We rent handling equipment to factories and warehouses, and customers keep asking for a driverless pallet stacker for three months at a time. I want our own laser-guided forklift AGV, about 200 a year. It will be bumped, dragged through strange buildings and used by people who have never seen one. Setting it up can't mean fixing anything to the customer's walls or floor, and anyone on the shift must be able to drive it by hand when the automation is off. Assume that somebody will pull with 400 N on whatever can be grabbed.

It lifts 1,600 kg, centred 600 mm from the fork face, to 2,800 mm, in 35 s at most. Loads are 800 x 1,200 pallets entered from the short side (openings 100 mm high and 227 wide, either side of a 145 mm block), 1,000 x 1,200 pallets with the same entry, and our 800 x 1,400 stillages, which are lighter. It should stack in a 3.4 m aisle, place a load within 10 mm, and do at least 0.8 m/s loaded on long runs. Floors slope up to 2 %. I need four hours between charges, with a dozen full lifts an hour and driving half the time.

With the forks down it must pass a door 1.1 m wide and 2.5 m high, and fit 3 m of trailer length. Keep it under 1,700 kg for our tail lifts. It has to satisfy ISO 3691-4. Our depots have no cranes, so the battery must come out without one. Build cost should stay under 25,000 euros; if something only looks clever, leave it out.

## Design

**What the brief means in forces**

Laden, the truck weighs up to 1,500 + 1,600 = 3,100 kg. At 2 % rolling resistance it needs 608 N to roll, and as much again on a 2 % slope. Positions below run from the skirt's nose toward the fork tips.

**Carrying 1.6 t on a 1.7 t truck**

1. *Support legs under the load, no counterweight.* A counterbalanced truck has 1.8 m of body left inside 3 m. With its front axle 250 mm behind the fork face, the load pulls 1,600 x 0.85 = 1,360 kg m. A 1,700 kg body centred 0.65 m behind that axle gives 1,105, so it tips. Here the load sits at 1,500 mm and the load rollers at 1,570, so they take 95 % of it.

2. *Each fork straddles its leg.* Legs and forks enter the pallet together, below 90 mm. Stacked one on the other, each would be about 30 mm deep, and a leg 120 wide would reach 7 kN m / 18,000 mm³ = 390 MPa. So a fork is a 6 mm deck between two 20 mm ribs, with the leg between them, 10 mm clear a side. The leg stays 55 deep: about 10 kN at its rollers, 698 mm from the end of its knee, gives 7 kN m / 60,500 mm³ = 115 MPa; we estimate 135 at the worst spot, still to be tested. The two ribs of a fork, 60 deep, see 4.7 kN m / 24,000 mm³ = 196 MPa. All are S355.

**Reaching 2.8 m through a 2.5 m door**

3. *A two-stage mast.* A single stage would stand taller than the lift itself. Here the inner mast rises 1,355 mm, and two leaf chains over its pulleys double that. Closed, it is 1,975 high.

4. *Two rams outside the channels.* They leave the middle free for chains and leads. Payload, carriage and inner mast need 2 x 1,760 + 150 kg, or 36 kN. Two 40 mm bores do that at 14.3 MPa; the relief valve opens at 18. A 30 mm ram stands 1,430 mm free at full lift and, taken as pinned, buckles at 40 kN against its 18.

5. *Rollers in 120 x 48 x 15 channel.* The load hangs 673 mm from the chains and the carriage's rollers are 344 apart: 15.7 x 673 / 344 / 2 = 15.4 kN each, about 16 with the carriage. Bronze pads take side forces.

**Turning in an aisle with one driven wheel**

6. *One steered drive wheel and a sprung castor.* Two driven wheels would need a second motor, gearbox and controller, and so cost more. Steered 82 degrees, the truck turns about the middle of its load rollers. The castor yields above 5 kN, so the drive wheel keeps its grip in a dip.

7. *Traction.* On the slope the wheel needs 1,216 N x 0.115 m = 140 N m. The 1.5 kW motor gives 160 through 26.8:1 (20:73 helical, 6:44 bevel), and 1 m/s at 2,230 rpm. The brake's 16 N m becomes 428 at the wheel; the slope asks for 70. The first taper bearing sits about 15 mm from the wheel's mid-plane, so the shaft hardly bends.

8. *Steering.* If a bump puts the whole front weight, about 10 kN, on this wheel, scrubbing takes about 0.8 x 10 kN x 17.5 mm = 140 N m. The servo gives 200 through 204:1. Its absolute encoder needs no homing. Hardened pins stop the unit at 95 degrees.

**Finding its way in a strange building**

9. *A navigation scanner on top.* Tape or reflectors would have to be fixed to the building. At 2,150 to 2,230 mm the scanner looks over people, pallets and the closed mast. Its plate is levelled with shims.

10. *The cabinet stands on two hollow posts.* Drive, pump and power electronics fill the hood. Up here the screen is at eye level, the looms climb inside the posts, and the battery lid opens underneath.

**Hard use and untrained hands**

11. *A cast-iron skirt, its wall up to 32 mm thick, takes the knocks.* A sheet skirt would dent in its first month. Shims fit it to the welded chassis. Iron can crack, so it needs a ramming test at 1 m/s.

12. *An ordinary stacker's tiller for manual driving.* Its 30 x 3 square tube sees about 110 MPa with 400 N at a grip.

13. *Three layers of protection.* Two safety scanners watch the front and flanks; a spring-steel band holds three cords taut and a touch slackens them; sensors sit in the fork tips. A stop cuts one supply rail, which opens both contactors, shuts the blocking and lowering valves and drops the brake.

14. *Lead-acid, 270 Ah.* It is cheap and its weight does no harm. It slides out sideways through a window in either side plate, once the chock on that side is off.

**How each family is made at 200 a year**

- Chassis, mast plates, carriage, forks: laser-cut (the 35 mm mast head by plasma), butted or slotted, and welded. The drive unit's seats are milled once the deck's rib and castor webs are welded on.
- Mast channels, leg bars, posts, tiller tube: sawn stock.
- Skirt, gear case, tiller bow: sand-cast, with draft; gear case and bow also with machining stock.
- Cabinet, lid, brackets: laser-cut and bent, with clinch nuts where the sheet is too thin for threads.
- Hood: thermoformed ABS, one cheap tool. Tiller covers and visor: injection-moulded ABS, drafted 0.8 degrees.
- Shafts, pulleys, glands: turned. Gears: hobbed; those of 16MnCr5 are case-hardened.
- Bought: motors, brake, bevel set, slewing ring, wheels, castor, pump unit, chains, mast rollers, battery, scanners, controllers, displays.

**Cables and hoses**

- Motor cables hang in a slack loop over the steering axis.
- Two DN6 hoses pass under the battery. Notches in the side plates give a spanner room at their nuts.
- Fork sensor leads run over a third pulley.
- Three looms with keyed plugs let the cabinet come off wired.

**Order of assembly**

1. Weld and mill the deck; weld and paint the chassis; fit load rollers and castor.
2. Fit the power electronics, steering motor, drive unit and pump.
3. Build the mast lying down, bolt it on, connect the hoses.
4. Fit tiller foot, skirt, hood and tiller arm.
5. Slide in the battery; fit its lid.
6. Bolt on the prewired cabinet.
7. Fit switch box, low scanners and bumper; calibrate and test every stop.

For service, the gearbox and its wheel drop out below the deck once the motor, its adaptor and the slewing ring's screws are out, and each pair of load rollers comes out after two set screws, a spring pin and the pivot pin.

**Check against the brief**

- 1,600 kg to 2,800 mm: lifting force met, 14.3 MPa under the relief valve's 18. The forks see 196 MPa, and 20 mm S355 yields at 345; the fatigue of their welds has to be worked out. Proof load to be tested; the tilt test is missed, as below.
- Lift time: met, 2,710 mm at 100 mm/s is 27 s.
- Pallets and stillages: entry and fork length met for pallets. Forks are 180 wide in 227, 570 over both in 599, 90 high in 100 when down and 1,200 long, so they end flush with a 1,200 pallet. At 1,400 they would stand 200 mm past it, and on a rack they could push the next pallet off. A stillage stands 200 mm past the tips; how it sits on the forks, and whether the tip sensors see past it, has to be tested. With its centre at 700 mm it may weigh 1,370 kg at most; its weight and openings must be asked of the buyer.
- Aisle: met, 1,965 + 832 (a stillage's corner) + 200 clearance = 3.0 m.
- 0.8 m/s: met body first, at 1.0. Forks first by itself, or with forks above 460 mm, it is held to 0.3; by hand, to 0.5 with the forks down.
- Within 10 mm: to be tested. Above about 440 mm of fork height the mast head rises into the scanner's view to the rear.
- 2 % slope: drive and brake met. Sideways it misses its tilt test: the load rollers are only 390 mm apart; we estimate 5.8 % at full height with full load, to be tested. Stackers are tilted to 6 % in that test, so a fixed stabiliser roller must stand at each side of the mast, out near the bumper, where a castor has no room to swivel; its floor gap and strength have to be worked out, and it may catch on ramps.
- Four hours: about 17 Ah an hour for driving on the level, 14 for lifting and 16 for controls, from 216 usable, gives 4.6 h before steering; to be tested. A battery aged to 80 % gives 3.7 h, so it must be replaced sooner.
- Door and trailer: met, 967 wide, 2,230 high, 2,500 long. The right rear scanner's cage stands 47 mm outside the bumper and will be hit first. If it meets a leg, no bumper stops the truck, so the cage needs a safety edge on the stop circuit; its depth has to be worked out, enough for the stopping distance yet narrow enough for the 1.1 m door.
- Mass: met as drawn, 1,500 kg; side rollers and safety edge have 200 kg left.
- 400 N on whatever can be grabbed: met for the tiller's tube, 110 MPa where mild steel yields at 235; the tiller's bow, hinge and foot, cabinet, bumper, lamps and covers to be tested.
- ISO 3691-4: not yet met; to be tested once the changes below are built. We estimate 0.6 m to stop from 1.0 m/s, inside a 1.0 m field. Forks first, the tip sensors don't cover the full width of a load, so that driving needs a restricted zone. Free-standing fences must go out with it. Their gates, and a light grid across the truck's own way in, must stop it when a person enters; their link to the safety relay and their cost have to be worked out.
- Nothing fixed to the building: met, with a free-standing charger and fences. Manual driving: by tiller; newcomers have to try it. Battery out without a crane: it fits through its window onto a low trolley, but at a friction of 0.3 its 263 kg take 770 N to slide, so the trolley needs a winch.
- Cost: not costed; parts and labour have to be added up against the 25,000 euros before release. The single drive wheel, lead-acid battery and mostly cut-and-welded structure serve it.
- Known weak spot: a mast roller presses its S355 track with about 730 MPa, above the 640 or so where yielding starts. Up to about 820 such tracks can still bed in; their life is to be tested, and if it is short, the channels need a harder steel.

The side rollers, the safety edge and the fences are not yet in the model that follows. All three keep people from being hurt, so no truck can be released until they are built and tested.

design.py (build123d, millimetres) builds the pieces and their assembly, and ends with product, the parts list, where each made piece names the folder of its shop programs. Its other words: bodies: what moves as one, the first standing still; joins: how the copies of a body hold; joints: a tree, each at 0 in the pose drawn; stops: copies that meet at the end of a range; loops: pins that close a linkage; couples: gears, screws, belts and cables; rolls: how it runs on the floor; cables: drawn only; order: each copy with the way it comes from, and how far; show: about six seconds of the product at work; along: threaded on before the wire is fixed; carries: the load of its use; yearly: how many are made in a year; spec: the ratings, loads, sizes and flows of such a product; drives: what moves each axis; tools: tool points with their payload. Part 1 of 7:

FILE: design.py
"""Laser-guided forklift AGV: a 1.6 t tiller stacker with a control cabinet and a navigation scanner.

x runs across the truck, y from the nose of the skirt toward the fork tips, z up from the floor.
"""
import functools
import math

from build123d import *


# ---------------------------------------------------------------- sizes

# Chassis
BODY_HALF, SIDE_T = 400, 10
BAY_HALF = BODY_HALF - SIDE_T
SKIRT_LOW, SKIRT_BELT, SKIRT_TOP, SKIRT_R, SKIRT_END = 55, 215, 275, 185, 190
SKIRT_T, SKIRT_DRAFT, SKIRT_PAD_X = 32, 5, 352  # wall and bolting pads
TAB_X, TAB_END, TAB_Z, TAB_PLAY, LUG_T, LUG_H = 356, 232, (85, 255), 1, 15, 18  # two tabs of the skirt slide between lugs, which carry it until its screws are in
TAB_SHIMS, TAB_SHIM_T, TAB_LEAD = 3, 1, (8, 4)  # none to six shims a side take up what the casting and the welded chassis stray
TAB_FACE = BAY_HALF - TAB_SHIMS * TAB_SHIM_T
SKIRT_SCREWS = [(212, 150), (212, 230)]  # from outside, through the side plates
TONGUE_HALF, TONGUE_TOP, TONGUE_BOW = 80, 375, 260
PLUG_Z, PLUG_D = 205, 16
SIDE_FRONT, SIDE_REAR, SIDE_HIGH, SIDE_LOW = 222, 712, 872, 780
BULKHEAD_Y, BULKHEAD_T = 358, 12
MAST_WALL_Y, MAST_WALL_T, LID_Z = 650, 20, 870
BAY_Y = BULKHEAD_Y + BULKHEAD_T
BAY_FLOOR, BAY_FLOOR_T, WINDOW_TOP, WINDOW_LAND = 175, 15, 730, 4
DECK_Z, DECK_T, DECK_FRONT, DECK_HALF = 340, 20, 40, 315
DECK_TOP = DECK_Z + DECK_T
PIN_TIGHT = 0.03  # the deck's three stop pins stand upright in through holes, which take an undersize dowel reamer
SHELF_Y, SHELF_Z, SHELF_T = (310, 394), 876, 10
SHELF_TOP = SHELF_Z + SHELF_T
WEB_T = 12
HOSE_X, HOSE_Z, DUCT_X, DUCT_Z, DUCT_Y, LEAD_Z = 362, 85, -70, 128, 195, 830  # ways for hoses and looms
DUCT_D, MAST_DUCT_D, DECK_DUCT_D, LEAD_D, HOSE_DUCT_D, HOSE_D = 24, 32, 40, 56, 32, 12
HOSE_Y = 305  # the hoses drop beside the deck here
SPANNER_NOTCH = (688, 220)  # in the side plates' rear corners: a spanner swings 40 degrees on each hose's nut

# Support legs and load rollers
LEG_X, LEG_LOW, LEG_TOP, LEG_W, CHEEK_T, LEG_TIP = 195, 26, 81, 90, 15, 1700
# A knee on each leg reaches from the mast wall to the carriage. With 1600 kg at 2800 mm a leg bears 135 MPa at most and gives 1 mm to 2.2 kN, and the truck stands on a side slope of 5.8 %
KNEE_X, KNEE_T, KNEE_END, KNEE_TOE = 165, 25, 872, 8
LOAD_Y, LOAD_D, LOAD_W, LOAD_PITCH, LOAD_BORE = 1570, 80, 70, 104, 20
ROCKER_T, ROCKER_Z, ROCKER_PIN, AXLE_END = 6, 52, 20, 16
ROCKER_STOP, ROCKER_SWING, LOCK_PIN = 28, 4, (5, 40)
STOP_SCREW, STOP_DOG, STOP_HOLE = (12, 20), (8.5, 6.25), 12.5  # a set screw's dog point stops each rocker; with these screws and its pin out, a tandem lifts out
CASTOR_X, CASTOR_H, CASTOR_D, CASTOR_W, CASTOR_TRAIL, CASTOR_BOLTS = -220, 203, 150, 58, 45, (52.5, 40)
# The castor yields above its share of the weight, 5 kN, so the drive wheel keeps 4.5 kN in a dip; a pair of shims comes out for each 2 mm that the drive tyre wears
CASTOR_TRAVEL, CASTOR_POT, CASTOR_SHIMS, SHIM_T = 8, (84, 110), 3, 2
CASTOR_SEAT_Z = CASTOR_H + CASTOR_SHIMS * SHIM_T

# Drive unit, beside the tiller post and opposite the castor
DRIVE_X, DRIVE_Y = 195, 202
WHEEL_D, WHEEL_W, WHEEL_PCD, WHEEL_FLANGE_X = 230, 70, 80, (-20, -8)
AXLE_Z = WHEEL_D / 2
HELIX, HELIX_M, HELIX_TEETH, BEVEL_TEETH = 15, 1.5, (20, 73), (6, 44)
CENTRES = HELIX_M * sum(HELIX_TEETH) / 2 / math.cos(math.radians(HELIX))
NOSE_X, CUP_X, DRUM_X, DRUM_D, DRUM_BORE, COVER_PCD = -5, (25, 35), (52, 112), 176, 144, 160
TAPER = (40, 68, 19)
SEAL_SEAT, SEAL_D, SEAL_X, CROWN_SEAT, CROWN_D, CROWN_BACK = 50, 72, (-4, 4), 35, 136, 96
CROWN_TIGHT = 0.05  # this press fit carries 750 N m, and the key only clocks the crown
CROWN_SHIM = 1  # 0.5 to 1.5, picked by gauge before the crown is pressed on: it sets the backlash
CASE_R, CASE_ROOM_R, CASE_LOW, CASE_FLOOR, CASE_TOP, CASE_LID_T = 74, 61, 234, 244, 283, 12
NECK_X, NECK_FLARE, GALLERY = (38.5, 110), 20, (54, 90, 36, 56)  # the neck is as wide as the case; oil passes up two galleries in it
BEVEL_TAPER, BEVEL_CUP_Z, BEVEL_WAY, BEVEL_POCKET, MESH_SHIM = (25, 47, 15), (203, 229), 40, (52, 165), 0.5  # two taper bearings back to back; a shim sets the pinion's depth
BEVEL_CONE_Z = (BEVEL_CUP_Z[0] - BEVEL_TAPER[2], BEVEL_CUP_Z[1] + BEVEL_TAPER[2])
GEAR_Z, GEAR_W, GEAR_BORE, PINION_BORE = 248, 20, 19, 14
RING_M, RING_TEETH, RING_W, STEER_TEETH, STEER_BORE, STEER_ANGLE, STEER_REDUCER = 2.5, 92, 18, 18, 20, 155, 40
RING_Z = CASE_TOP + CASE_LID_T
SLEW, SLEW_PCD, SLEW_SINK, REDUCER_SPIGOT = (90, 210, 25), (112, 187), 3, 50  # the ring's seat and the reducer's bore are cut in one set-up
SLEW_TOP = DECK_Z + SLEW_SINK
SLEW_Z = SLEW_TOP - SLEW[2]
STEER_RANGE, STEER_STOP, STEER_STOP_R, STEER_PIN = 90, 95, 135, (20, 75)  # past the controller's range the lid of the gear case meets a hardened pin
MOTOR_Z, MOTOR_D, MOTOR_TOP, MOTOR_NOSE, MOTOR_FLANGE, MOTOR_PCD = 383, 140, 600, 60, 176, 158
BRAKE_D, BRAKE_H, BRAKE_PCD = 128, 48, 112
KEY_W, KEY_L, KEY_DEPTH, KEY_X = 10, 36, 5, 74.5
DRAIN_R, LEVEL_AT, FILLER_X = 55, (144, 260), 126  # the filler lies beside the deck; filled to the level plug, the helical gears dip 7 mm in the oil
NOSE_RING, LEAD_IN = (56, 2), 1
BACKLASH, TIGHT = 0.08, 0.02  # play of the teeth, interference of a bearing's seat

RAISED, FORK_LOW, FORK_HIGH = 195, 90, 2800
STROKE = (FORK_HIGH - FORK_LOW) / 2
CHANNEL_H, CHANNEL_W, CHANNEL_T = 120, 48, 15
OUTER_X, OUTER_Y, OUTER_Z = 346, 750, (55, 1890)
INNER_X, INNER_Y, INNER_Z = 295, 754, (85, 1940)
TIE_T, TIE_Z = 20, ((90, 250), (660, 800), (1700, 1820))
TIE_Y = OUTER_Y - CHANNEL_H / 2
MAST_BOLT_X, MAST_BOLT_Z = (90, 150, 270), (215, 715)
THICK, HEAD_T = 25, 35  # foot plates and lugs; head
HEAD_HALF, HEAD_FRONT, HEAD_BROW, HEAD_THROAT, EAR = 405, 600, 295, 700, 50
RAM_CAP_D, RAM_CAP_H = 54, 30  # under the head, round the top of each ram
STUB_SPIGOT, STUB_COLLAR, STUB_SEAT, PAD_T = (24.8, 9.5), (46, 4), (35, 27), 4.5
PAD_WEAR = 0.8  # each pad's screw lies this far under its sliding face, so only bronze meets the channel
ROLLER_D, ROLLER_EDGE, MAST_ROLLER_Z, CARRIAGE_ROLLER_Z = 89.6, 1, (115, 475), (170, 514)  # 16 kN on each with the rated load, 730 MPa on its track
CHAIN_X, CHAIN_PITCH, CHAIN_LINKS, CHAIN_H = 200, 19.05, 40, 18
PULLEY_Y, PULLEY_Z, PULLEY_R, PULLEY_BORE, HANGER_T = 772, 1870, 55, 72, 20
HANGER_X = CHAIN_X - STUB_COLLAR[1] - STUB_SEAT[1] / 2
ANCHOR_Z, ANCHOR_W, ANCHOR_NECK = (TIE_Z[1][1] - THICK, 135), 90, 42  # on the mast, on the carriage; the mast's lugs narrow so that the carriage passes
GUARD_Z, GUARD_T, GUARD_SCREW_X, GUARD_SCREW_Z, GUARD_CLAMP = (810, 1170), 5, 318, (940, 1130), (30, 20, 1.5)
ARCH_X, ARCH_Z = (186, 200, 212, 221), (150, 180)  # the inner mast's tie arches over the legs' knees
WIRE_Y, WIRE_ARM_Z, REEL_Z = 720, 440, 180  # height encoder
MAST_SWITCH_X, MAST_SWITCH, MAST_SWITCH_GAP = -270, (44, 18, 40), 4  # on the lower tie; it sees the inner channel only while the forks are under 460 mm

# Lift cylinders
RAM_X, RAM_D = 376, 30
BARREL_D, BARREL_BORE, BARREL_Z, COLLAR_D, COLLAR_TOP = 50, 40, (100, 1795), 58, 1850
GLAND_D, GLAND_Z, PISTON_H, RAM_SOCKET, PORT_FLAT, STAY_Z = 44, (1815, 1866), 50, 10, 22, 1745
PISTON_Z, STOP_TUBE = 128, (38, 3.5)  # the piston comes down to the base and leaves no air under it; a tube on the ram ends its stroke
STOP_TUBE_L = GLAND_Z[0] - STROKE - PISTON_H - PISTON_Z
RAM_BUSH, WIPER_H, STAY_PLAY, PORT_TURN, BLEED_Z, VENT_Z = (34, 30), 6, 3, 10, 88, 11
PISTON_RING, RING_SEAT, COLLAR_THREAD, COLLAR_CORE = (18, 2), 1.5, 40, 42.4
RAM_LEAD = (0.5, 1)  # a cone at each end of the ram clears the corner of the piston's socket and leads the gland's bush and wiper on

# Carriage and forks, drawn lowered
CARRIAGE_X, CARRIAGE_T, CARRIAGE_HALF = 244, 20, 380
OVERRUN = (10, 25)  # free under and over the carriage at the ends of the rams' stroke, for setting the chains
CARRIAGE_Z = (INNER_Z[0] + THICK + OVERRUN[0], INNER_Z[1] - STROKE - OVERRUN[1])
FORK_FACE, FORK_L, FORK_W, FORK_H, FORK_T, FORK_NOSE, RIB_T = 900, 1200, 180, 60, 6, 100, 20
HEEL_R, HEEL_TOP, HEEL_BACK, RIB_TOP, SLOT_PLAY = 50, 170, 819, 420, 0.25  # each rib is one L from tip to carriage; with the rated load its heel bears 200 MPa at most, and the blade 145
FORK_ROOT, FORK_TIP = FORK_FACE - CARRIAGE_T, FORK_FACE + FORK_L
PAYLOAD, LOAD_CENTRE = 1600, 600

# Hood
HOOD_T, HOOD_LOW, HOOD_BACK, HOOD_HALF, HOOD_DRAFT = 4, 277, 308, 389, 3
HOOD_FAN = (380, 690)  # the sections fan round this line over the shoulder
HOOD_ROWS = [  # nose y, z, corner across, corner deep
    (15, 250, 170, 170), (17, 300, 170, 170), (21, 350, 170, 168), (27, 378, 168, 163), (43, 394, 162, 152), (68, 406, 150, 135),
    (84, 430, 135, 122), (89, 480, 122, 116), (92, 550, 118, 114), (97, 620, 116, 112), (103, 690, 114, 110), (110, 755, 110, 108),
    (122, 808, 102, 104), (148, 850, 88, 96), (190, 874, 70, 84), (245, 884, 56, 74), (300, 888, 50, 68), (345, 891, 48, 66)]
DISH_DEEP, DISH_HALF, DISH_Z = 28, 290, (415, 775)
HOLLOW_DEEP, HOLLOW_HALF, HOLLOW_TOP = 13, 185, 850  # behind the tiller, which clears the hood at any tilt and swivel
ARCH = [(112, 255), (112, 277, 0), (83, 277, 22), (83, 376, 30), (92, 398, 30), (88, 560, 200), (52, 648, 48), (0, 648)]
POD = [(-325, 695, 36), (-250, 768, 100), (-66, 768, 34), (-90, 630, 58), (-262, 626, 70)]
POD_FLOOR, POD_T, KEY_AT, GAUGE_AT, GAUGE_D = 165, 2.5, (-212, 700), (-156, 704), 52
HOOD_SCREW_Y, HOOD_SCREW_Z = 332, (450, 690)

# Tiller
POST_Y, POST_D, POST_LOW, POST_FLANGE, POST_PCD, SWIVEL = 92, 70, 292, (104, 8), 86, 80
POST_BEARING, SPINDLE_PCD, STOP_R, STOP_D = (25, 47, 12), 44, 63, 20
DISC_Z, DISC_D, DISC_T = 379, 160, 8
CONE_WALL, CONE_SCREW_Z, CONE_SCREW_ANGLES = 3, 383, (210, 330)
CONE = [(82.5, 377), (81, 440), (74, 520), (60, 582), (38, 620), (0, 636)]  # radius, z
HINGE_Y, HINGE_Z, HINGE_D, TILT = 25, 460, 16, 75
YOKE_X, YOKE_T, KNUCKLE_T, CATCH_R, CATCH_D = 25.5, 12, 8, 26, 16
YOKE_TAB = (-22, 4, 6)  # each cheek stands in a slot of the disc, and is reamed after welding
LOBE_R, LOBE_TILT, LOBE_GAP = 50, (12, 62), 2.5  # between these tilts the brake is lifted
TAIL_R, TAIL_ANGLE, STRUT_TOP, STRUT_PIN = 34, -65, (90, 592), 8  # gas spring
ARM_Y, ARM_Z, ARM_LEAN = 18, 600, 6.8
ARM_ROWS = [(-169, 42, -3, 48), (-80, 41, -21, 38), (12, 40, -33, 27), (100, 40, -41, 21), (200, 40, -40, 21), (316, 41, -31, 27)]  # along the arm: half width, front, back
ARM_SEAM, ARM_WALL, SPINE, SPINE_T, SPINE_Z, SPINE_BOLT_Z = 12, 2.5, 30, 3, (-78, 490), (-60, -10)
SLEEVE = (8, 6.2)  # steel sleeves in the back shells take the screws' clamping force off the plastic
LOWER_PARTING, UPPER_PARTING, LOWER_SCREW_Z, UPPER_SCREW_Z, MOULD_DRAFT = 27, -5, (-21, 1), (120, 190), 0.8
BOW = [(41, 316), (42, 378, 70), (160, 436, 110), (206, 502, 70), (201, 566, 6)]  # outside of the red bow
FRAME = [(0, 451), (124, 454, 130), (190, 498, 50), (190, 568, 10)]  # where the black frame lies in it
GRIP_Z, GRIP_D, GRIP_X, POD_HALF, POD_TOP, BELLY_TOP = 551, 32, 71, 36, 572, 612
BOW_SLOT, BOW_TAP = SPINE + 0.6, (10.5, 12.5)  # milled for the coated tube; depths of the threads in its floor and of their core holes
BOW_SCREW_Z, HEAD_SCREW_X, HEAD_SCREW_Z, GRIP_CORE, BELLY_SCREW_Z = (340, 420), 80, 472, 25, 587
KEY_PITCH, KEY_Z, KEY_D, BELLY_TRAVEL, INSERT_BOSS = 17, 555, 12, 2.5, 14  # lift, horn and lower keys, on the side that lies uppermost in use

# Bumper, its switch box and the two low scanners
BAND_HALF, BAND_T, BAND_Z, BAND_END = 457, 1.5, (60, 125), 745
BAND_PATH = [(BAND_HALF, BAND_END), (BAND_HALF, 240, 800), (385, -300, 280), (0, -433, 650)]
STAY_Y, STAY_T, STAY_LEG, STAY_SCREW_Z = (300, 665), 4, 40, (76, 109)
BOX_HALF, BOX_FRONT, BOX_NOSE, BOX_Z, BOX_T, BOX_SEAT_Y = 255, -200, 175, (120, 175), 3, 4
BOX_BACK_T, BOX_SCREW_X, BOX_DUCT_X, GROMMET_Y, GROMMET_D = 5, 150, -70, -60, 14
TRIPS = [((-185, -105), -38), ((0, -150), 0), ((185, -105), 38)]  # place and heading of each bumper switch
CORD_Z, EYE_H = 108, 14  # the cords end in eyes on the band
CAGE_FLAT, CAGE_W, CAGE_OUT, CAGE_Z, CAGE_T, CAGE_SHELF = 177, 130, 122, (170, 266), 4, 218
CAGE_SCREW_X, CAGE_SCREW_Z, CAGE_HOLES = 38, (198, 244), (34, -62)
LOW_SCANNER_Y, LOW_SCANNER, LOW_HEAD = -72, (80, 56), (70, 30)  # it hangs from the cage's roof, head down, and scans 185 mm above the floor
REAR_CAGE_AT, REAR_CAGE_DROP, BRACKET_T, BRACKET_X = (402, 775), 20, 8, 306  # the second cage stands on a bracket at the mast's right corner

# Cabinet
CAB_HALF, CAB_FRONT, CAB_LOW, CAB_SIZE, CAB_CHAMFER, CAB_T, CAB_FLOOR_T = 405, 200, 1345, 390, 50, 2, 6
CAB_BACK, CAB_TOP, CAB_FACE = CAB_FRONT + CAB_SIZE, CAB_LOW + CAB_SIZE, CAB_HALF - CAB_CHAMFER
DOOR_HALF, DOOR_Z, DOOR_GAP, DOOR_HINGE_Z, LATCH_AT = 270, (1364, 1664), 2, (1440, 1590), (235, 1523)
SCREEN_Z, SCREEN, SCREEN_GLASS, SCREEN_CUT = 1517, (296, 228), (211, 158), (260, 196)
SURROUND, SURROUND_T = [(170, 1385, 4), (200, 1650, 4)], 3
BUTTON_X, BUTTON_Z, PANEL_HOLE, OPERATOR_DEEP = 317, (1455, 1537), 22.5, 44
FAN_AT, FAN_CUT, FAN_W, FAN_T, FAN_SCREWS = 228, 80, 105, 6, 46
FRAME_T = 3  # rear frame and tower walls
COVER_T, COVER_HALF, COVER_Z = 4, 352, (1355, 1725)  # rear cover
BACKPLATE_T, BACKPLATE_HALF, BACKPLATE_Z, RAIL_Z, RAIL_L = 5, 240, (1384, 1660), 1580, 470  # it carries the controls and comes out through the door
BACKPLATE_Y = CAB_BACK - BACKPLATE_T
COMPUTER_AT, BOARD_AT, BOARD, BOARD_HOLES = (-100, 1442), (130, 1450), (110, 70), (50, 30)
POST_X, POST_W, POST_DEEP, POST_FOOT_Y, POST_HEAD_Y, POST_PLATE_T = 362, 50, 60, 350, 445, 10
FOOT_SCREWS, CAP_SCREWS, POST_DUCT_D = [(308, 330), (308, 378)], [(368, 365), (310, 525), (368, 525)], 30
CASE_X, CASE_Y, CASE_LOW_Z, CASE_T = (-335, -81), (332, 380), 1141, 3  # it hangs 45 mm clear of the tiller at any tilt and swivel
PANEL, PANEL_GLASS, PANEL_CUT, PANEL_Z = (214, 160), (150, 88), (180, 126), 1249
CASE_SEAM = PANEL_Z + PANEL_CUT[1] / 2
TOWER_Y, TOWER_TOP, TOWER_HALF, TOWER_R = (390, 510), 2002, (197, 180), 92
TOWER_OPENING, TOWER_DUCT = (158, 1828), (50, 2, 110)  # the tower stands on two legs, and its leads come down a tube between them
VISOR_HALF, VISOR_Z, VISOR_FRONT = 155, (1836, 1948), 332
SPOT_X, SPOT_Y, SPOT_Z, SPOT_D, SPOT_BRACKET_T = 32, (255, 322), 1929, 62, 5
LEVEL_T, NAV_D, NAV_TOP = 6, 108, 2230
BEACON_AT, DOME_AT, PROJECTOR_AT, PROJECTOR_DIP, SOUNDER_AT = (-282, 455), (0, 320), (205, 335), 50, (150, 400)
ANTENNA_AT, ROOF_STUD = (290, 530), 20
HINGE_LEAF, HINGE_LONG, HINGE_LIFT, LEAF_T, LID_HINGE_X = 20, 40, 3.5, 1.5, 220

# Under the hood and in the battery bay
PUMP_X, PUMP_Y, PUMP_Z, PUMP_EAR_T, PUMP_PORT_X = -235, 287, (385, 590, 660, 850), 8, 72
HEAT_X, HEAT_Z, HEAT_T = (-120, 360), (612, 800), 8
BATTERY_HALF, BATTERY_W, BATTERY_H = 370, 262, 520
DISCONNECT_Y, SOCKET_AT, CONNECTOR, SOCKET_DEEP = 334, (90, 790), (140, 70), 52
JUNCTION_AT, JUNCTION, JUNCTION_PITCH, JUNCTION_GRID, PLUG_L = (-52, 465), (140, 180, 90), (32, 28), (4, 5), 45  # it holds two rows of 24 terminals, each 120 long

# ---------------------------------------------------------------- features that many pieces share

CUT, KEEP = Mode.SUBTRACT, Mode.INTERSECT
UP, DOWN, LEFT, RIGHT, FORE, AFT = (0, 0, 1), (0, 0, -1), (-1, 0, 0), (1, 0, 0), (0, -1, 0), (0, 1, 0)
FOOTED = (Align.CENTER, Align.CENTER, Align.MIN)
SIDES = (-1, 1)
PITCH = {3: 0.5, 4: 0.7, 5: 0.8, 6: 1, 8: 1.25, 10: 1.5, 12: 1.75, 16: 2, 20: 2.5}
CLEAR = {3: 3.4, 4: 4.5, 5: 5.5, 6: 6.6, 8: 9, 10: 11, 12: 13.5, 16: 17.5}
CLINCH = {4: (5.4, 7.9, 2), 5: (6.4, 8.7, 2), 6: (8.7, 11, 4)}  # self-clinching nuts: hole in the sheet, body, height
CORE = {3: 2.5, 4: 3.3, 5: 4.2, 6: 5, 8: 6.8, 10: 8.5, 12: 10.2, 16: 14}


def polar(radius, degrees, centre=(0, 0)):
    return centre[0] + radius * math.cos(math.radians(degrees)), centre[1] + radius * math.sin(math.radians(degrees))


def circle_of(diameter, count, first=0):
    return [polar(diameter / 2, first + 360 * k / count) for k in range(count)]


def corners(half_u, half_v, centre=(0, 0)):
    return [(centre[0] + a * half_u, centre[1] + b * half_v) for a in SIDES for b in SIDES]


def both_sides(*points):
    """The right half of an outline, then its mirror image."""
    return [*points, *[(-p[0], *p[1:]) for p in reversed(points) if p[0]]]


def outline(*points, on=Plane.XY):
    """A face through corners (u, v) or (u, v, radius)."""
    spots, legs = [Vector(p[0], p[1]) for p in points], []
    for k, p in enumerate(spots):
        radius = points[k][2] if len(points[k]) > 2 else 0
        a, b = (spots[k - 1] - p).normalized(), (spots[(k + 1) % len(spots)] - p).normalized()
        half = math.radians(a.get_angle(b)) / 2
        reach = radius / math.tan(half)
        legs.append((p + a * reach, p + (a + b).normalized() * (radius / math.sin(half) - radius) if radius else None, p + b * reach))
    edges = []
    for (start, middle, end), following in zip(legs, legs[1:] + legs[:1]):
        if middle:
            edges.append(Edge.make_three_point_arc(start, middle, end))
        if (following[0] - end).length > 1e-6:
            edges.append(Edge.make_line(end, following[0]))
    face = Face(Wire(edges))
    return on * (face if face.normal_at().Z > 0 else -face)


def rounded(u0, u1, v0, v1, radius=0, on=Plane.XY):
    return outline((u0, v0, radius), (u1, v0, radius), (u1, v1, radius), (u0, v1, radius), on=on)


def folded(points, t, radius, on=Plane.XY):
    """The section of a bent sheet whose one face runs through the points; the metal lies to their left. A point's third number is its own inside radius."""
    spots = [Vector(p[0], p[1]) for p in points]
    ways = [(b - a).normalized() for a, b in zip(spots, spots[1:])]
    near, far = [], []
    for k, p in enumerate(spots):
        a, b = ways[max(k - 1, 0)], ways[min(k, len(ways) - 1)]
        turn, r = a.cross(b).Z, points[k][2] if len(points[k]) > 2 else radius
        q = p + Vector(-a.Y - b.Y, a.X + b.X) * (t / (1 + a.dot(b)))
        bent = abs(turn) > 1e-9
        near.append((p.X, p.Y, bent * (r + t * (turn > 0))))
        far.append((q.X, q.Y, bent * (r + t * (turn < 0))))
    return outline(*near, *reversed(far), on=on)


def block(x0, x1, y0, y1, z0, z1, mode=Mode.ADD):
    with Locations(((x0 + x1) / 2, (y0 + y1) / 2, (z0 + z1) / 2)):
        Box(abs(x1 - x0), abs(y1 - y0), abs(z1 - z0), mode=mode)


def facing(point, way, x_dir=None):
    """A place at the point whose z axis runs along way."""
    return Location(Plane(point, x_dir=x_dir or (AFT if abs(Vector(way).normalized().X) > 0.99 else Vector(RIGHT) - Vector(way).normalized() * Vector(way).normalized().X), z_dir=way))


def boss(d, length, way, *points, mode=Mode.ADD):
    with Locations(*[facing(p, way) for p in points]):
        Cylinder(d / 2, length, align=FOOTED, mode=mode)


def holes(d, depth, way, *points):
    boss(d, depth, way, *points, mode=CUT)


def tapped(d, depth, way, *points):
    """Blind threads, each with its core hole three pitches deeper."""
    holes(d, depth, way, *points)
    holes(CORE[d], depth + 3 * PITCH[d], way, *points)


def turned(profile, mode=Mode.ADD):
    """Revolves (diameter, z) or (diameter, z, radius) corners about the z axis."""
    revolve(outline(*[(p[0] / 2, *p[1:]) for p in profile], on=Plane.XZ), Axis.Z, mode=mode)


def flat(plane, points):
    """Places on a plane, from its own two coordinates."""
    return [plane.from_local_coords(p) for p in points]


def smooth(rows, steps):
    """Rows of numbers on a curve through the given ones, with so many steps between each two."""
    out = []
    for k in range(len(rows) - 1):
        before, a, b, after = rows[max(k - 1, 0)], rows[k], rows[k + 1], rows[min(k + 2, len(rows) - 1)]
        for i in range(steps):
            t = i / steps
            row = []
            for p, q, r, s in zip(before, a, b, after):
                lead, run, trail = (q - p) if k else r - q, r - q, (s - r) if k < len(rows) - 2 else r - q
                m0, m1 = (2 * u * run / (u + run) if u * run > 0 else 0 for u in (lead, trail))
                row.append(q + t * m0 + t * t * (3 * run - 2 * m0 - m1) + t ** 3 * (m0 + m1 - 2 * run))
            out.append(row)
    return out + [list(rows[-1])]


def ease(value, start, end):
    t = min(max((value - start) / (end - start), 0), 1)
    return t * t * (3 - 2 * t)


def sunk(d, depth, way, *points):
    """Clearance holes with a countersink for ISO 10642."""
    holes(CLEAR[d], depth, way, *points)
    with Locations(*[facing(p, way) for p in points]):
        Cone(1.12 * d, 0.4 * d, 0.72 * d, align=FOOTED, mode=CUT)


def eased(d, way, *points, size=LEAD_IN, degrees=45):
    """Lead-in chamfers at the mouths of bores."""
    with Locations(*[facing(p, way) for p in points]):
        Cone(d / 2 + size * math.tan(math.radians(degrees)), d / 2, size, align=FOOTED, mode=CUT)


def slab(face, start, end, mode=Mode.ADD):
    """Extrudes a face that lies on a main plane from start to end along the axis across it."""
    way = Vector(*(abs(round(v)) for v in face.normal_at()))
    extrude(face.moved(Location(way * start)), end - start, dir=way, mode=mode)


def at_x(x, points):
    return [(x, y, z) for y, z in points]


def at_y(y, points):
    return [(x, y, z) for x, z in points]


def at_z(z, points):
    return [(x, y, z) for x, y in points]


def mirrored(points):
    return [(s * p[0], *p[1:]) for s in SIDES for p in points]


ACROSS, ALONG = Plane.XZ, Plane.YZ

# ---------------------------------------------------------------- places that several pieces share

DRIVE = Pos(DRIVE_X, DRIVE_Y, 0)
AXLE = DRIVE * facing((0, 0, AXLE_Z), RIGHT)
STEER_AT = polar(RING_M * (RING_TEETH + STEER_TEETH) / 2, STEER_ANGLE, (DRIVE_X, DRIVE_Y))
LID_R = CASE_R + 6
STOP_LAG = math.degrees(math.acos((STEER_STOP_R ** 2 + CENTRES ** 2 - (LID_R + STEER_PIN[0] / 2) ** 2) / (2 * STEER_STOP_R * CENTRES)))  # from the lid's middle line to the pin that it touches
STEER_STOPS = [polar(STEER_STOP_R, s * (STEER_STOP + STOP_LAG), (DRIVE_X, DRIVE_Y)) for s in SIDES]
DRAIN_AT = (0, -DRAIN_R)
SLEW_OUTER, SLEW_INNER = circle_of(SLEW_PCD[1], 8, STEER_ANGLE + 22.5), circle_of(SLEW_PCD[0], 12, 15)
REDUCER_SCREWS = circle_of(70, 4, STEER_ANGLE + 45)
CASE_WALL_R = (CASE_R + CASE_ROOM_R) / 2
CASE_SCREWS = [*(polar(CASE_WALL_R, a) for a in (120, 180, 240)), *(polar(CASE_WALL_R, a, (CENTRES, 0)) for a in (-60, -20, 20, 60)), *((CENTRES / 2, s * CASE_WALL_R) for s in SIDES)]
CASE_DOWELS = [(0, CASE_WALL_R), (CENTRES, -CASE_WALL_R)]
COVER_SCREWS = [(y, z + AXLE_Z) for y, z in circle_of(COVER_PCD, 8, 22.5)]
MAST_BOLTS = mirrored([(x, z) for x in MAST_BOLT_X for z in MAST_BOLT_Z])
EAR_SCREW_Y = (INNER_Y - 35, INNER_Y + 35)
HEAD_SCREWS = mirrored([(INNER_X + EAR / 2, y) for y in EAR_SCREW_Y] + [(RAM_X, OUTER_Y)])
MAST_SWITCH_AT = (MAST_SWITCH_X, INNER_Y - CHANNEL_H / 2 - MAST_SWITCH_GAP - MAST_SWITCH[1] / 2)
MAST_SWITCH_SCREWS = [(MAST_SWITCH_AT[0] + s * 16, MAST_SWITCH_AT[1] - 1) for s in SIDES]
GUARD_SCREWS = mirrored([(GUARD_SCREW_X, z) for z in GUARD_SCREW_Z])
REEL_SCREWS = [(s * 48, REEL_Z) for s in SIDES]
MAST_UP, FORKS_UP = Pos(0, 0, RAISED), Pos(0, 0, 2 * RAISED)
MAST_STUBS = [MAST_UP * facing((s * INNER_X, OUTER_Y, z), (s, 0, 0)) for s in SIDES for z in MAST_ROLLER_Z]
CARRIAGE_STUBS = [FORKS_UP * facing((s * CARRIAGE_X, INNER_Y, z), (s, 0, 0)) for s in SIDES for z in CARRIAGE_ROLLER_Z]
PULLEY_STUBS = [MAST_UP * facing((x, PULLEY_Y, PULLEY_Z), way) for x, way in ((-HANGER_X, LEFT), (HANGER_X, RIGHT), (HANGER_T - HANGER_X, RIGHT))]
STUBS = MAST_STUBS + CARRIAGE_STUBS + PULLEY_STUBS
TIP_SCREWS = [(s * 14, FORK_TIP - FORK_NOSE - 25) for s in SIDES]
STAY_SCREWS = [(y - 24, z) for y in STAY_Y for z in STAY_SCREW_Z]
BAND_SCREWS = [(y + 24, z) for y in STAY_Y for z in STAY_SCREW_Z]
BOX_MID = (BOX_Z[0] + BOX_Z[1] - BOX_T) / 2
TRIP_PLACES = [Pos(*at, BOX_Z[1] - BOX_T) * Rot(0, 0, heading) for at, heading in TRIPS]
TRIP_SCREWS = [tuple((place * Pos(s * 14, 12, 0)).position)[:2] for place in TRIP_PLACES for s in SIDES]
CORNER = Pos(SKIRT_R - BODY_HALF, SKIRT_R, 0) * Rot(0, 0, -45) * Pos(0, -CAGE_FLAT, 0)
REAR_CORNER = Pos(*REAR_CAGE_AT, -REAR_CAGE_DROP) * Rot(0, 0, 135)
CAGES = [CORNER, REAR_CORNER]
CAGE_SCREWS = mirrored([(CAGE_SCREW_X, z) for z in CAGE_SCREW_Z])


def band_crest(before, corner, after):
    """The middle of one of the band's bends, on its outer face, looking outward."""
    here = Vector(*corner[:2], CORD_Z)
    a, b = ((Vector(*p[:2], CORD_Z) - here).normalized() for p in (before, after))
    inward = (a + b).normalized()
    return facing(here + inward * (corner[2] + BAND_T) * (1 / math.sin(math.radians(a.get_angle(b)) / 2) - 1), -inward, UP)


CORD_EYES = [band_crest(*both_sides(*BAND_PATH)[k - 1:k + 2]) for k in (4, 3, 2)]
ARM = Pos(0, ARM_Y, ARM_Z) * Rot(-ARM_LEAN, 0, 0)
SPINE_BOLTS = [tuple((ARM * Pos(0, 0, z)).position)[1:] for z in SPINE_BOLT_Z]
HINGE_AT = (HINGE_Y, HINGE_Z)
CATCH_AT, TAIL_AT = polar(CATCH_R, TILT, HINGE_AT), polar(TAIL_R, TAIL_ANGLE, HINGE_AT)
STRUT_L = math.dist(TAIL_AT, STRUT_TOP)
STRUT = facing((0, *STRUT_TOP), (0, STRUT_TOP[0] - TAIL_AT[0], STRUT_TOP[1] - TAIL_AT[1]))
BRAKE_SWITCH_Y = HINGE_Y + LOBE_R + LOBE_GAP
BRAKE_SWITCH_SCREWS = [(BRAKE_SWITCH_Y + y, HINGE_Z) for y in (10, 22)]
CONE_SCREWS = [Rot(0, 0, angle) * facing((0, 0, CONE_SCREW_Z), RIGHT) for angle in CONE_SCREW_ANGLES]
SLANT = math.tan(math.radians(MOULD_DRAFT))
LEAF_SCREWS = [(13, s * 13) for s in SIDES]
DOOR_HINGES = [Pos(-DOOR_HALF - DOOR_GAP / 2, CAB_FRONT, z) for z in DOOR_HINGE_Z]
LID_HINGES = [Location(Plane((s * LID_HINGE_X, MAST_WALL_Y - 1.5, LID_Z), x_dir=FORE, z_dir=RIGHT)) for s in SIDES]
LATCH_STUDS = [(LATCH_AT[0], LATCH_AT[1] + s * 56) for s in SIDES]
SCREEN_SCREWS = corners(SCREEN[0] / 2 - 9, SCREEN[1] / 2 - 8, (0, SCREEN_Z))
PANEL_AT = (sum(CASE_X) / 2, PANEL_Z)
PANEL_SCREWS = corners(PANEL[0] / 2 - 8, PANEL[1] / 2 - 8, PANEL_AT)
DISPLAY_SCREWS = [(PANEL_AT[0] + s * 105, CASE_Y[1] - 20) for s in SIDES]
CAB_CORNER = Pos(0, CAB_FRONT, CAB_TOP)
CAB_SIDES = [CAB_CORNER * Location((0, 0, 0), (0, 1, -1), 180), CAB_CORNER]
REAR_SCREWS = [(x, z) for x in (12 - COVER_HALF, 0, COVER_HALF - 12) for z in (COVER_Z[0] + 12, COVER_Z[1] - 12)]
BACKPLATE_SCREWS = [(s * (BACKPLATE_HALF - 12), z) for s in SIDES for z in (BACKPLATE_Z[0] + 12, BACKPLATE_Z[1] - 12)]
RAIL_SCREWS = [(x, RAIL_Z) for x in (20 - RAIL_L / 2, 0, RAIL_L / 2 - 20)]
TOWER_MID = sum(TOWER_Y) / 2
LEVEL_SCREWS, NAV_SCREWS = corners(70, 42, (0, TOWER_MID)), corners(35, 35, (0, TOWER_MID))
VISOR_SCREWS, SPOT_FOOT_SCREWS = [(s * 95, 1895) for s in SIDES], [(s * 13, 1872) for s in SIDES]
SPOT_SEAT = SPOT_Z - SPOT_D / 2 - 3
ROOF_UNITS = {"Beacon": BEACON_AT, "Signal lamp": DOME_AT, "Projector": PROJECTOR_AT, "Antenna": ANTENNA_AT}  # each on a hollow M22 stud
HEAT_Y = BULKHEAD_Y - HEAT_T
HEAT_SCREWS = [(x, z) for x in (HEAT_X[0] + 14, 168) for z in (HEAT_Z[0] + 14, HEAT_Z[1] - 14)]
POWER_UNITS = {  # place on the heat plate, width, height, depth
    "Traction controller": ((270, 706), 170, 140, 68), "Steering controller": ((92, 712), 125, 150, 48), "Line contactor": ((-28, 754), 86, 66, 62),
    "Pump contactor": ((-28, 660), 76, 62, 56), "Fuse block": ((-98, 706), 36, 130, 38)}
RAIL_UNITS = {  # place along the rail, width, height, depth
    "Logic controller": (-172, 120, 100, 76), "Safety relay": (-73, 68, 100, 112), "Converter": (-4, 60, 112, 102), "Radio": (54, 46, 100, 82), "Terminal row": (156, 150, 48, 46)}
PUMP_SCREWS = [(PUMP_X + s * 80, PUMP_Z[2] + 12) for s in SIDES]
JUNCTION_SOCKETS = [tuple(at + (k - (count - 1) / 2) * pitch for at, k, count, pitch in zip(JUNCTION_AT, (column, row), JUNCTION_GRID, JUNCTION_PITCH)) for row in range(JUNCTION_GRID[1]) for column in range(JUNCTION_GRID[0])]
BAY_MID = (BAY_Y + MAST_WALL_Y) / 2
CHOCK_SCREWS = mirrored([(BATTERY_HALF + 10, BAY_MID + s * 35) for s in SIDES])


def ears(at, width, height):
    """The screw holes of a unit with a flat base: four on a large one, two on a small one."""
    return corners(width / 2 - 8, height / 2 - 8, at) if min(width, height) > 100 else [(at[0] + s * (width / 2 - 7) * (width > height), at[1] + s * (height / 2 - 7) * (width < height)) for s in SIDES]


def leaf_screws(hinges, side):
    return [tuple((hinge * Pos(side * x, 0, z)).position) for hinge in hinges for x, z in LEAF_SCREWS]


# ---------------------------------------------------------------- chassis

def skirt_casting():
    wall = [(SKIRT_DRAFT, SKIRT_LOW, 3), (0, SKIRT_BELT), (2, SKIRT_TOP - 26, 40), (14, SKIRT_TOP, 6), (SKIRT_T - 4, SKIRT_TOP, 3), (SKIRT_T, SKIRT_BELT), (SKIRT_T - SKIRT_DRAFT, SKIRT_LOW, 3)]
    straight = BODY_HALF - SKIRT_R
    with BuildPart() as skirt:
        slab(outline(*wall, on=ALONG), 0, straight)
        revolve(outline(*wall, on=ALONG.offset(straight)), Axis((straight, SKIRT_R, 0), UP), 90)
        slab(outline(*[(BODY_HALF - p[0], *p[1:]) for p in wall], on=ACROSS), SKIRT_R, SKIRT_END)
        with BuildPart():  # bolting pad
            slab(outline((SKIRT_PAD_X + 4, SKIRT_LOW + 8, 4), (SKIRT_PAD_X + 24, SKIRT_LOW + 8), (SKIRT_PAD_X + 24, SKIRT_TOP - 8), (SKIRT_PAD_X + 2, SKIRT_TOP - 8, 4), (SKIRT_PAD_X, SKIRT_BELT), on=ACROSS), 100, SKIRT_END)
            slab(outline((100, SKIRT_LOW), (110, SKIRT_LOW), (106, SKIRT_BELT), (108, SKIRT_TOP), (100, SKIRT_TOP), on=ALONG), 0, BODY_HALF, CUT)
        slab(outline((SKIRT_END, TAB_Z[0]), (TAB_END, TAB_Z[0], 6), (TAB_END, TAB_Z[1], 6), (SKIRT_END, TAB_Z[1]), on=ALONG), TAB_X, TAB_FACE)
        slab(outline((TAB_FACE, TAB_END - TAB_LEAD[0]), (TAB_FACE, TAB_END), (TAB_FACE - TAB_LEAD[1], TAB_END)), *TAB_Z, CUT)  # lead-in
        mirror(about=ALONG)
        with BuildPart() as tongue:
            revolve(outline((0.5, SKIRT_BELT), (5, TONGUE_TOP, 14), (60, TONGUE_TOP), (60, SKIRT_BELT), on=ALONG).rotate(Axis((0, TONGUE_BOW, 0), UP), -30), Axis((0, TONGUE_BOW, 0), UP), 60)
            slab(outline(*both_sides((TONGUE_HALF + 32, SKIRT_BELT), (TONGUE_HALF + 30, SKIRT_TOP - 1), (TONGUE_HALF + 1, SKIRT_TOP - 1, 22), (TONGUE_HALF - 1, TONGUE_TOP + 0.5, 9)), on=ACROSS), 0, 60, KEEP)
            slab(outline((0, SKIRT_BELT), (SKIRT_T - 0.5, SKIRT_BELT), (SKIRT_T - 5, TONGUE_TOP + 1), (0, TONGUE_TOP + 1), on=ALONG), -200, 200, KEEP)
        block(-BOX_HALF, BOX_HALF, -5, BOX_SEAT_Y, BOX_Z[0] - 2, BOX_Z[1] + 1, CUT)  # seat of the switch box
        with Locations(CORNER):
            block(-CAGE_W, CAGE_W, -20, 0, CAGE_Z[0] - 4, SKIRT_TOP + 10, CUT)  # seat of the scanner cage
    return skirt.part


def make_skirt():
    with BuildPart() as skirt:
        add(skirt_casting())
        with Locations(CORNER):
            tapped(8, 15, AFT, *at_y(0, CAGE_SCREWS))
        for s in SIDES:
            tapped(10, 20, (-s, 0, 0), *at_x(s * TAB_FACE, SKIRT_SCREWS))
        tapped(8, 15, AFT, *at_y(BOX_SEAT_Y, mirrored([(BOX_SCREW_X, BOX_MID)])))
        holes(PLUG_D, 50, AFT, (0, -5, PLUG_Z))
        holes(DUCT_D, 50, AFT, (BOX_DUCT_X, -5, BOX_MID))
    return skirt.part


def side_top(y):
    return SIDE_LOW + (SIDE_HIGH - SIDE_LOW) * (SIDE_REAR - y) / (SIDE_REAR - SIDE_FRONT)


def side_plate(side):
    notch, notch_top = SPANNER_NOTCH
    with BuildPart() as plate:
        slab(outline((SKIRT_END, SKIRT_LOW), (notch, SKIRT_LOW, 10), (notch, notch_top, 15), (SIDE_REAR, notch_top + SIDE_REAR - notch, 15), (SIDE_REAR, SIDE_LOW, 15), (SIDE_FRONT, SIDE_HIGH, 118),
                     (SIDE_FRONT - 6, 350, 80), (SKIRT_END, 300, 40), on=ALONG), 0, SIDE_T)
        slab(rounded(BAY_Y + WINDOW_LAND, MAST_WALL_Y - WINDOW_LAND, BAY_FLOOR, WINDOW_TOP, 5, on=ALONG), 0, SIDE_T, CUT)  # the battery slides out here
        holes(8, SIDE_T, RIGHT, *at_x(0, STAY_SCREWS))
        holes(CLEAR[6], SIDE_T, RIGHT, *[(0, HOOD_SCREW_Y, z) for z in HOOD_SCREW_Z])
        sunk(10, SIDE_T, (-side, 0, 0), *at_x(SIDE_T * (side > 0), SKIRT_SCREWS))
    return plate.part


def make_left_side_plate():
    return side_plate(-1)


def make_right_side_plate():
    return side_plate(1)


def make_bulkhead():
    with BuildPart() as plate:
        slab(rounded(-BAY_HALF, BAY_HALF, SKIRT_LOW, SHELF_Z, on=ACROSS), 0, BULKHEAD_T)
        holes(HOSE_DUCT_D, BULKHEAD_T, AFT, *at_y(0, mirrored([(HOSE_X, HOSE_Z)])))  # the hoses' nuts pass through
        holes(MAST_DUCT_D, BULKHEAD_T, AFT, (DUCT_X, 0, DUCT_Z))
        holes(LEAD_D, BULKHEAD_T, AFT, (DUCT_X, 0, LEAD_Z))
        holes(6, BULKHEAD_T, AFT, *at_y(0, HEAT_SCREWS + ears(SOCKET_AT, *CONNECTOR) + ears(JUNCTION_AT, *JUNCTION[:2])))
        holes(10, BULKHEAD_T, AFT, *at_y(0, PUMP_SCREWS))
    return plate.part


def make_mast_wall():
    near, far = LEG_X - LEG_W / 2 - CHEEK_T, LEG_X + LEG_W / 2 + CHEEK_T
    with BuildPart() as plate:
        slab(outline(*both_sides((near, LEG_LOW), (near, LEG_TOP), (far, LEG_TOP), (far, LEG_LOW), (HOSE_X - 20, LEG_LOW), (HOSE_X - 20, HOSE_Z + 20, 10), (BAY_HALF, HOSE_Z + 20),
                                 (BAY_HALF, SIDE_LOW), (OUTER_X - 40, LID_Z, 10)), on=ACROSS), 0, MAST_WALL_T)
        holes(MAST_DUCT_D, MAST_WALL_T, AFT, (DUCT_X, 0, DUCT_Z))
        sunk(12, MAST_WALL_T, AFT, *at_y(0, MAST_BOLTS))
        tapped(4, 9, DOWN, *[(x, y - MAST_WALL_Y, z) for x, y, z in leaf_screws(LID_HINGES, -1)])
    return plate.part


def make_battery_floor():
    with BuildPart() as plate:
        slab(rounded(-BAY_HALF, BAY_HALF, BAY_Y, MAST_WALL_Y), -BAY_FLOOR_T, 0)
        holes(8, BAY_FLOOR_T, DOWN, *at_z(0, CHOCK_SCREWS))
    return plate.part


def deck_blank(stock=0.0):
    """The deck as it is cut and drilled; stock stays in the reducer's bore."""
    with BuildPart() as plate:
        slab(outline(*both_sides((DECK_HALF, DECK_FRONT, 120), (DECK_HALF, BULKHEAD_Y))), 0, DECK_T)
        with Locations(DRIVE):
            holes(152, DECK_T, UP, (0, 0, 0))
            sunk(10, DECK_T, DOWN, *at_z(DECK_T, SLEW_OUTER))
        with Locations(STEER_AT):
            holes(REDUCER_SPIGOT - 2 * stock, DECK_T, UP, (0, 0, 0))
            holes(CLEAR[6], DECK_T, UP, *at_z(0, REDUCER_SCREWS))
        with Locations((0, POST_Y)):
            holes(POST_D + 0.4, DECK_T, UP, (0, 0, 0))
            holes(6, DECK_T, UP, *at_z(0, circle_of(POST_PCD, 4, 45)))
            holes(STOP_D - PIN_TIGHT, DECK_T, UP, (0, STOP_R, 0))
        holes(DECK_DUCT_D, DECK_T, UP, (DUCT_X, DUCT_Y, 0))
        holes(STEER_PIN[0] - PIN_TIGHT, DECK_T, UP, *at_z(0, STEER_STOPS))
    return plate.part


SLEW_SEAT = SLEW[1] + 0.05


def make_deck():
    with BuildPart() as plate:
        add(deck_blank())
        holes(SLEW_SEAT, SLEW_SINK, UP, (DRIVE_X, DRIVE_Y, 0))  # the slewing ring is centred here
    return plate.part


def make_deck_rib():
    with BuildPart() as rib:
        slab(outline((160, DECK_Z), (160, DECK_Z - 30), (BULKHEAD_Y - 30, 140), (BULKHEAD_Y, 140), (BULKHEAD_Y, DECK_Z - 12), (BULKHEAD_Y - 12, DECK_Z), on=ALONG), -WEB_T / 2, WEB_T / 2)
    return rib.part


def make_castor_seat():
    with BuildPart() as plate:
        slab(rounded(-80, 80, -75, 75, 10), 0, WEB_T)
        holes(10, WEB_T, UP, *at_z(0, corners(*CASTOR_BOLTS)))
        holes(CASTOR_POT[0] + 2, WEB_T, UP, (0, 0, 0))
    return plate.part


def make_castor_shim():
    x, y = CASTOR_BOLTS
    with BuildPart() as shim:  # it draws out sideways once the bolts are slack
        slab(rounded(CASTOR_POT[0] / 2 + 2, x + 24, -y - 15, y + 15, 2), 0, SHIM_T)
        for s in SIDES:
            slab(rounded(0, x + CLEAR[10] / 2, s * y - CLEAR[10] / 2, s * y + CLEAR[10] / 2, CLEAR[10] / 2), 0, SHIM_T, CUT)
    return shim.part


def make_castor_web():
    with BuildPart() as web:
        slab(outline(*both_sides((65, CASTOR_SEAT_Z + WEB_T), (95, DECK_Z)), on=ALONG), -WEB_T / 2, WEB_T / 2)
    return web.part

def make_skirt_lug():
    front, back = SKIRT_END + 2, TAB_END + 4
    with BuildPart() as lug:  # the tab slides along its face at z = 0
        slab(outline((front, 3), (front + 6, 0), (back, 0), (back, LUG_H, 8), (front, LUG_H), on=ALONG), -LUG_T / 2, LUG_T / 2)
    return lug.part


def make_skirt_shim():
    (y, low), (_, high) = SKIRT_SCREWS
    half = CLEAR[10] / 2
    with BuildPart() as shim:  # it slides in from behind, over the slack screws
        slab(rounded(SKIRT_END + 4, TAB_END + 14, low - 20, high + 20, 2, on=ALONG), -TAB_SHIM_T / 2, TAB_SHIM_T / 2)
        for z in (low, high):
            slab(rounded(0, y + half, z - half, z + half, half, on=ALONG), -TAB_SHIM_T, TAB_SHIM_T, CUT)
    return shim.part


def make_shelf():
    with BuildPart() as plate:
        slab(rounded(-BAY_HALF, BAY_HALF, *SHELF_Y, 3), 0, SHELF_T)
        holes(10, SHELF_T, UP, *at_z(0, mirrored(FOOT_SCREWS)))
        holes(POST_DUCT_D, SHELF_T, UP, *at_z(0, mirrored([(POST_X, POST_FOOT_Y - 10)])))
        holes(14, SHELF_T, UP, (0, DISCONNECT_Y, 0))
        sunk(5, SHELF_T, DOWN, *[(s * 28, DISCONNECT_Y, SHELF_T) for s in SIDES])
    return plate.part


LEG_BAR_END = LOAD_Y - (LOAD_PITCH + LOAD_D) / 2 - 13


def make_leg_bar():
    with BuildPart() as bar:
        block(-LEG_W / 2, LEG_W / 2, 0, LEG_BAR_END - BAY_Y, 0, LEG_TOP - LEG_LOW)
    return bar.part


def make_leg_cheek():
    under_bay = BAY_FLOOR - BAY_FLOOR_T
    with BuildPart() as cheek:
        slab(outline((BAY_Y, LEG_LOW), (LEG_TIP, LEG_LOW, 5), (LEG_TIP, LEG_TOP - 18, 10), (LEG_TIP - 50, LEG_TOP, 40), (MAST_WALL_Y, LEG_TOP), (MAST_WALL_Y, under_bay), (BAY_Y, under_bay), on=ALONG), -CHEEK_T / 2, CHEEK_T / 2)
        holes(ROCKER_PIN, CHEEK_T, RIGHT, (-CHEEK_T / 2, LOAD_Y, ROCKER_Z))
        holes(STOP_SCREW[0], CHEEK_T, RIGHT, (-CHEEK_T / 2, LOAD_Y + ROCKER_STOP, ROCKER_Z))
        holes(LOCK_PIN[0], LEG_TOP - LEG_LOW, UP, (0, LOAD_Y, LEG_LOW))
    return cheek.part


def make_leg_knee():
    wall = MAST_WALL_Y + MAST_WALL_T
    with BuildPart() as knee:
        slab(outline((wall + 8, LEG_TOP), (KNEE_END, LEG_TOP), (KNEE_END, LEG_TOP + KNEE_TOE), (wall, BAY_FLOOR), (wall, LEG_TOP + 8), on=ALONG), -KNEE_T / 2, KNEE_T / 2)
    return knee.part


def make_leg_nose():
    with BuildPart() as bar:
        block(-LEG_W / 2, LEG_W / 2, 0, 25, 0, 30)
    return bar.part


def make_rocker():
    drop = LOAD_D / 2 - ROCKER_Z
    with BuildPart() as plate:
        slab(outline(*both_sides((LOAD_PITCH / 2 + 18, drop - 14, 10), (LOAD_PITCH / 2 + 18, drop + 15, 12), (14, 24, 30)), on=ALONG), -ROCKER_T / 2, ROCKER_T / 2)
        holes(ROCKER_PIN + 0.1, ROCKER_T, RIGHT, (-ROCKER_T / 2, 0, 0))
        holes(STOP_HOLE, ROCKER_T, RIGHT, (-ROCKER_T / 2, ROCKER_STOP, 0))  # round the stop's dog point
        holes(AXLE_END, ROCKER_T, RIGHT, *[(-ROCKER_T / 2, s * LOAD_PITCH / 2, drop) for s in SIDES])
    return plate.part


ROCKER_GAP = LEG_W - 2 * ROCKER_T - 1


def make_roller_axle():
    tight, free, seat, half = AXLE_END + 0.04, AXLE_END - 0.05, LOAD_BORE - 0.05, ROCKER_GAP / 2
    with BuildPart() as axle:  # pressed into one rocker; the other slips on, so the rollers come off by hand, and the leg's cheek keeps it there
        turned([(0, -half - ROCKER_T), (tight - 1, -half - ROCKER_T), (tight, -half - ROCKER_T + 0.5), (tight, -half), (seat, -half), (seat, half), (free, half), (free, half + ROCKER_T - 0.5), (free - 1, half + ROCKER_T),
                (0, half + ROCKER_T)])
    return axle.part


def make_rocker_stop_pin():
    (d, length), (dog, dog_length) = STOP_SCREW, STOP_DOG
    with BuildPart() as screw:
        turned([(0, -length), (dog - 1, -length), (dog, 0.5 - length), (dog, dog_length - length), (d - 2, dog_length - length), (d, dog_length + 1 - length), (d, -1), (d - 2, 0), (0, 0)])
        slab(hexagon(d / 2), -8, 0, CUT)
    return screw.part


def pin(d, length):
    with BuildPart() as rod:
        Cylinder(d / 2, length)
        chamfer(rod.edges().filter_by(GeomType.CIRCLE), 0.6)
    return rod.part


def make_rocker_pin():
    with BuildPart() as rod:  # slides out once its lock pin is driven through
        add(pin(ROCKER_PIN - 0.05, LEG_W + 2 * CHEEK_T))
        holes(LOCK_PIN[0], ROCKER_PIN, AFT, (0, -ROCKER_PIN / 2, (LEG_W + CHEEK_T) / 2))
    return rod.part


def make_lock_pin():
    d, length = LOCK_PIN
    with BuildPart() as tube:
        turned([(d - 2, 0), (d - 0.6, 0), (d, 1), (d, length - 1), (d - 0.6, length), (d - 2, length)])
        block(0, d, -0.3, 0.3, 0, length, CUT)
    return tube.part


def make_load_roller():
    with BuildPart() as roller:
        turned([(LOAD_BORE, -ROCKER_GAP / 2 + 0.2), (28, -ROCKER_GAP / 2 + 0.2), (28, -LOAD_W / 2), (LOAD_D, -LOAD_W / 2, 4), (LOAD_D, LOAD_W / 2, 4), (28, LOAD_W / 2), (28, ROCKER_GAP / 2 - 0.2), (LOAD_BORE, ROCKER_GAP / 2 - 0.2)])
    return roller.part


def make_castor_plate():
    d, high = CASTOR_POT
    with BuildPart() as plate:
        slab(rounded(-68, 68, -55, 55, 10), -8, 0)
        turned([(0, 0), (d, 0), (d, high, 6), (0, high)])  # the pot holds the spring
        turned([(0, -8), (50.1, -8), (50.1, 60), (62, 60), (62, 71 + CASTOR_TRAVEL), (0, 71 + CASTOR_TRAVEL)], CUT)
        holes(CLEAR[10], 8, DOWN, *at_z(0, corners(*CASTOR_BOLTS)))
    return plate.part


CASTOR_RACE = -16 - CASTOR_TRAVEL
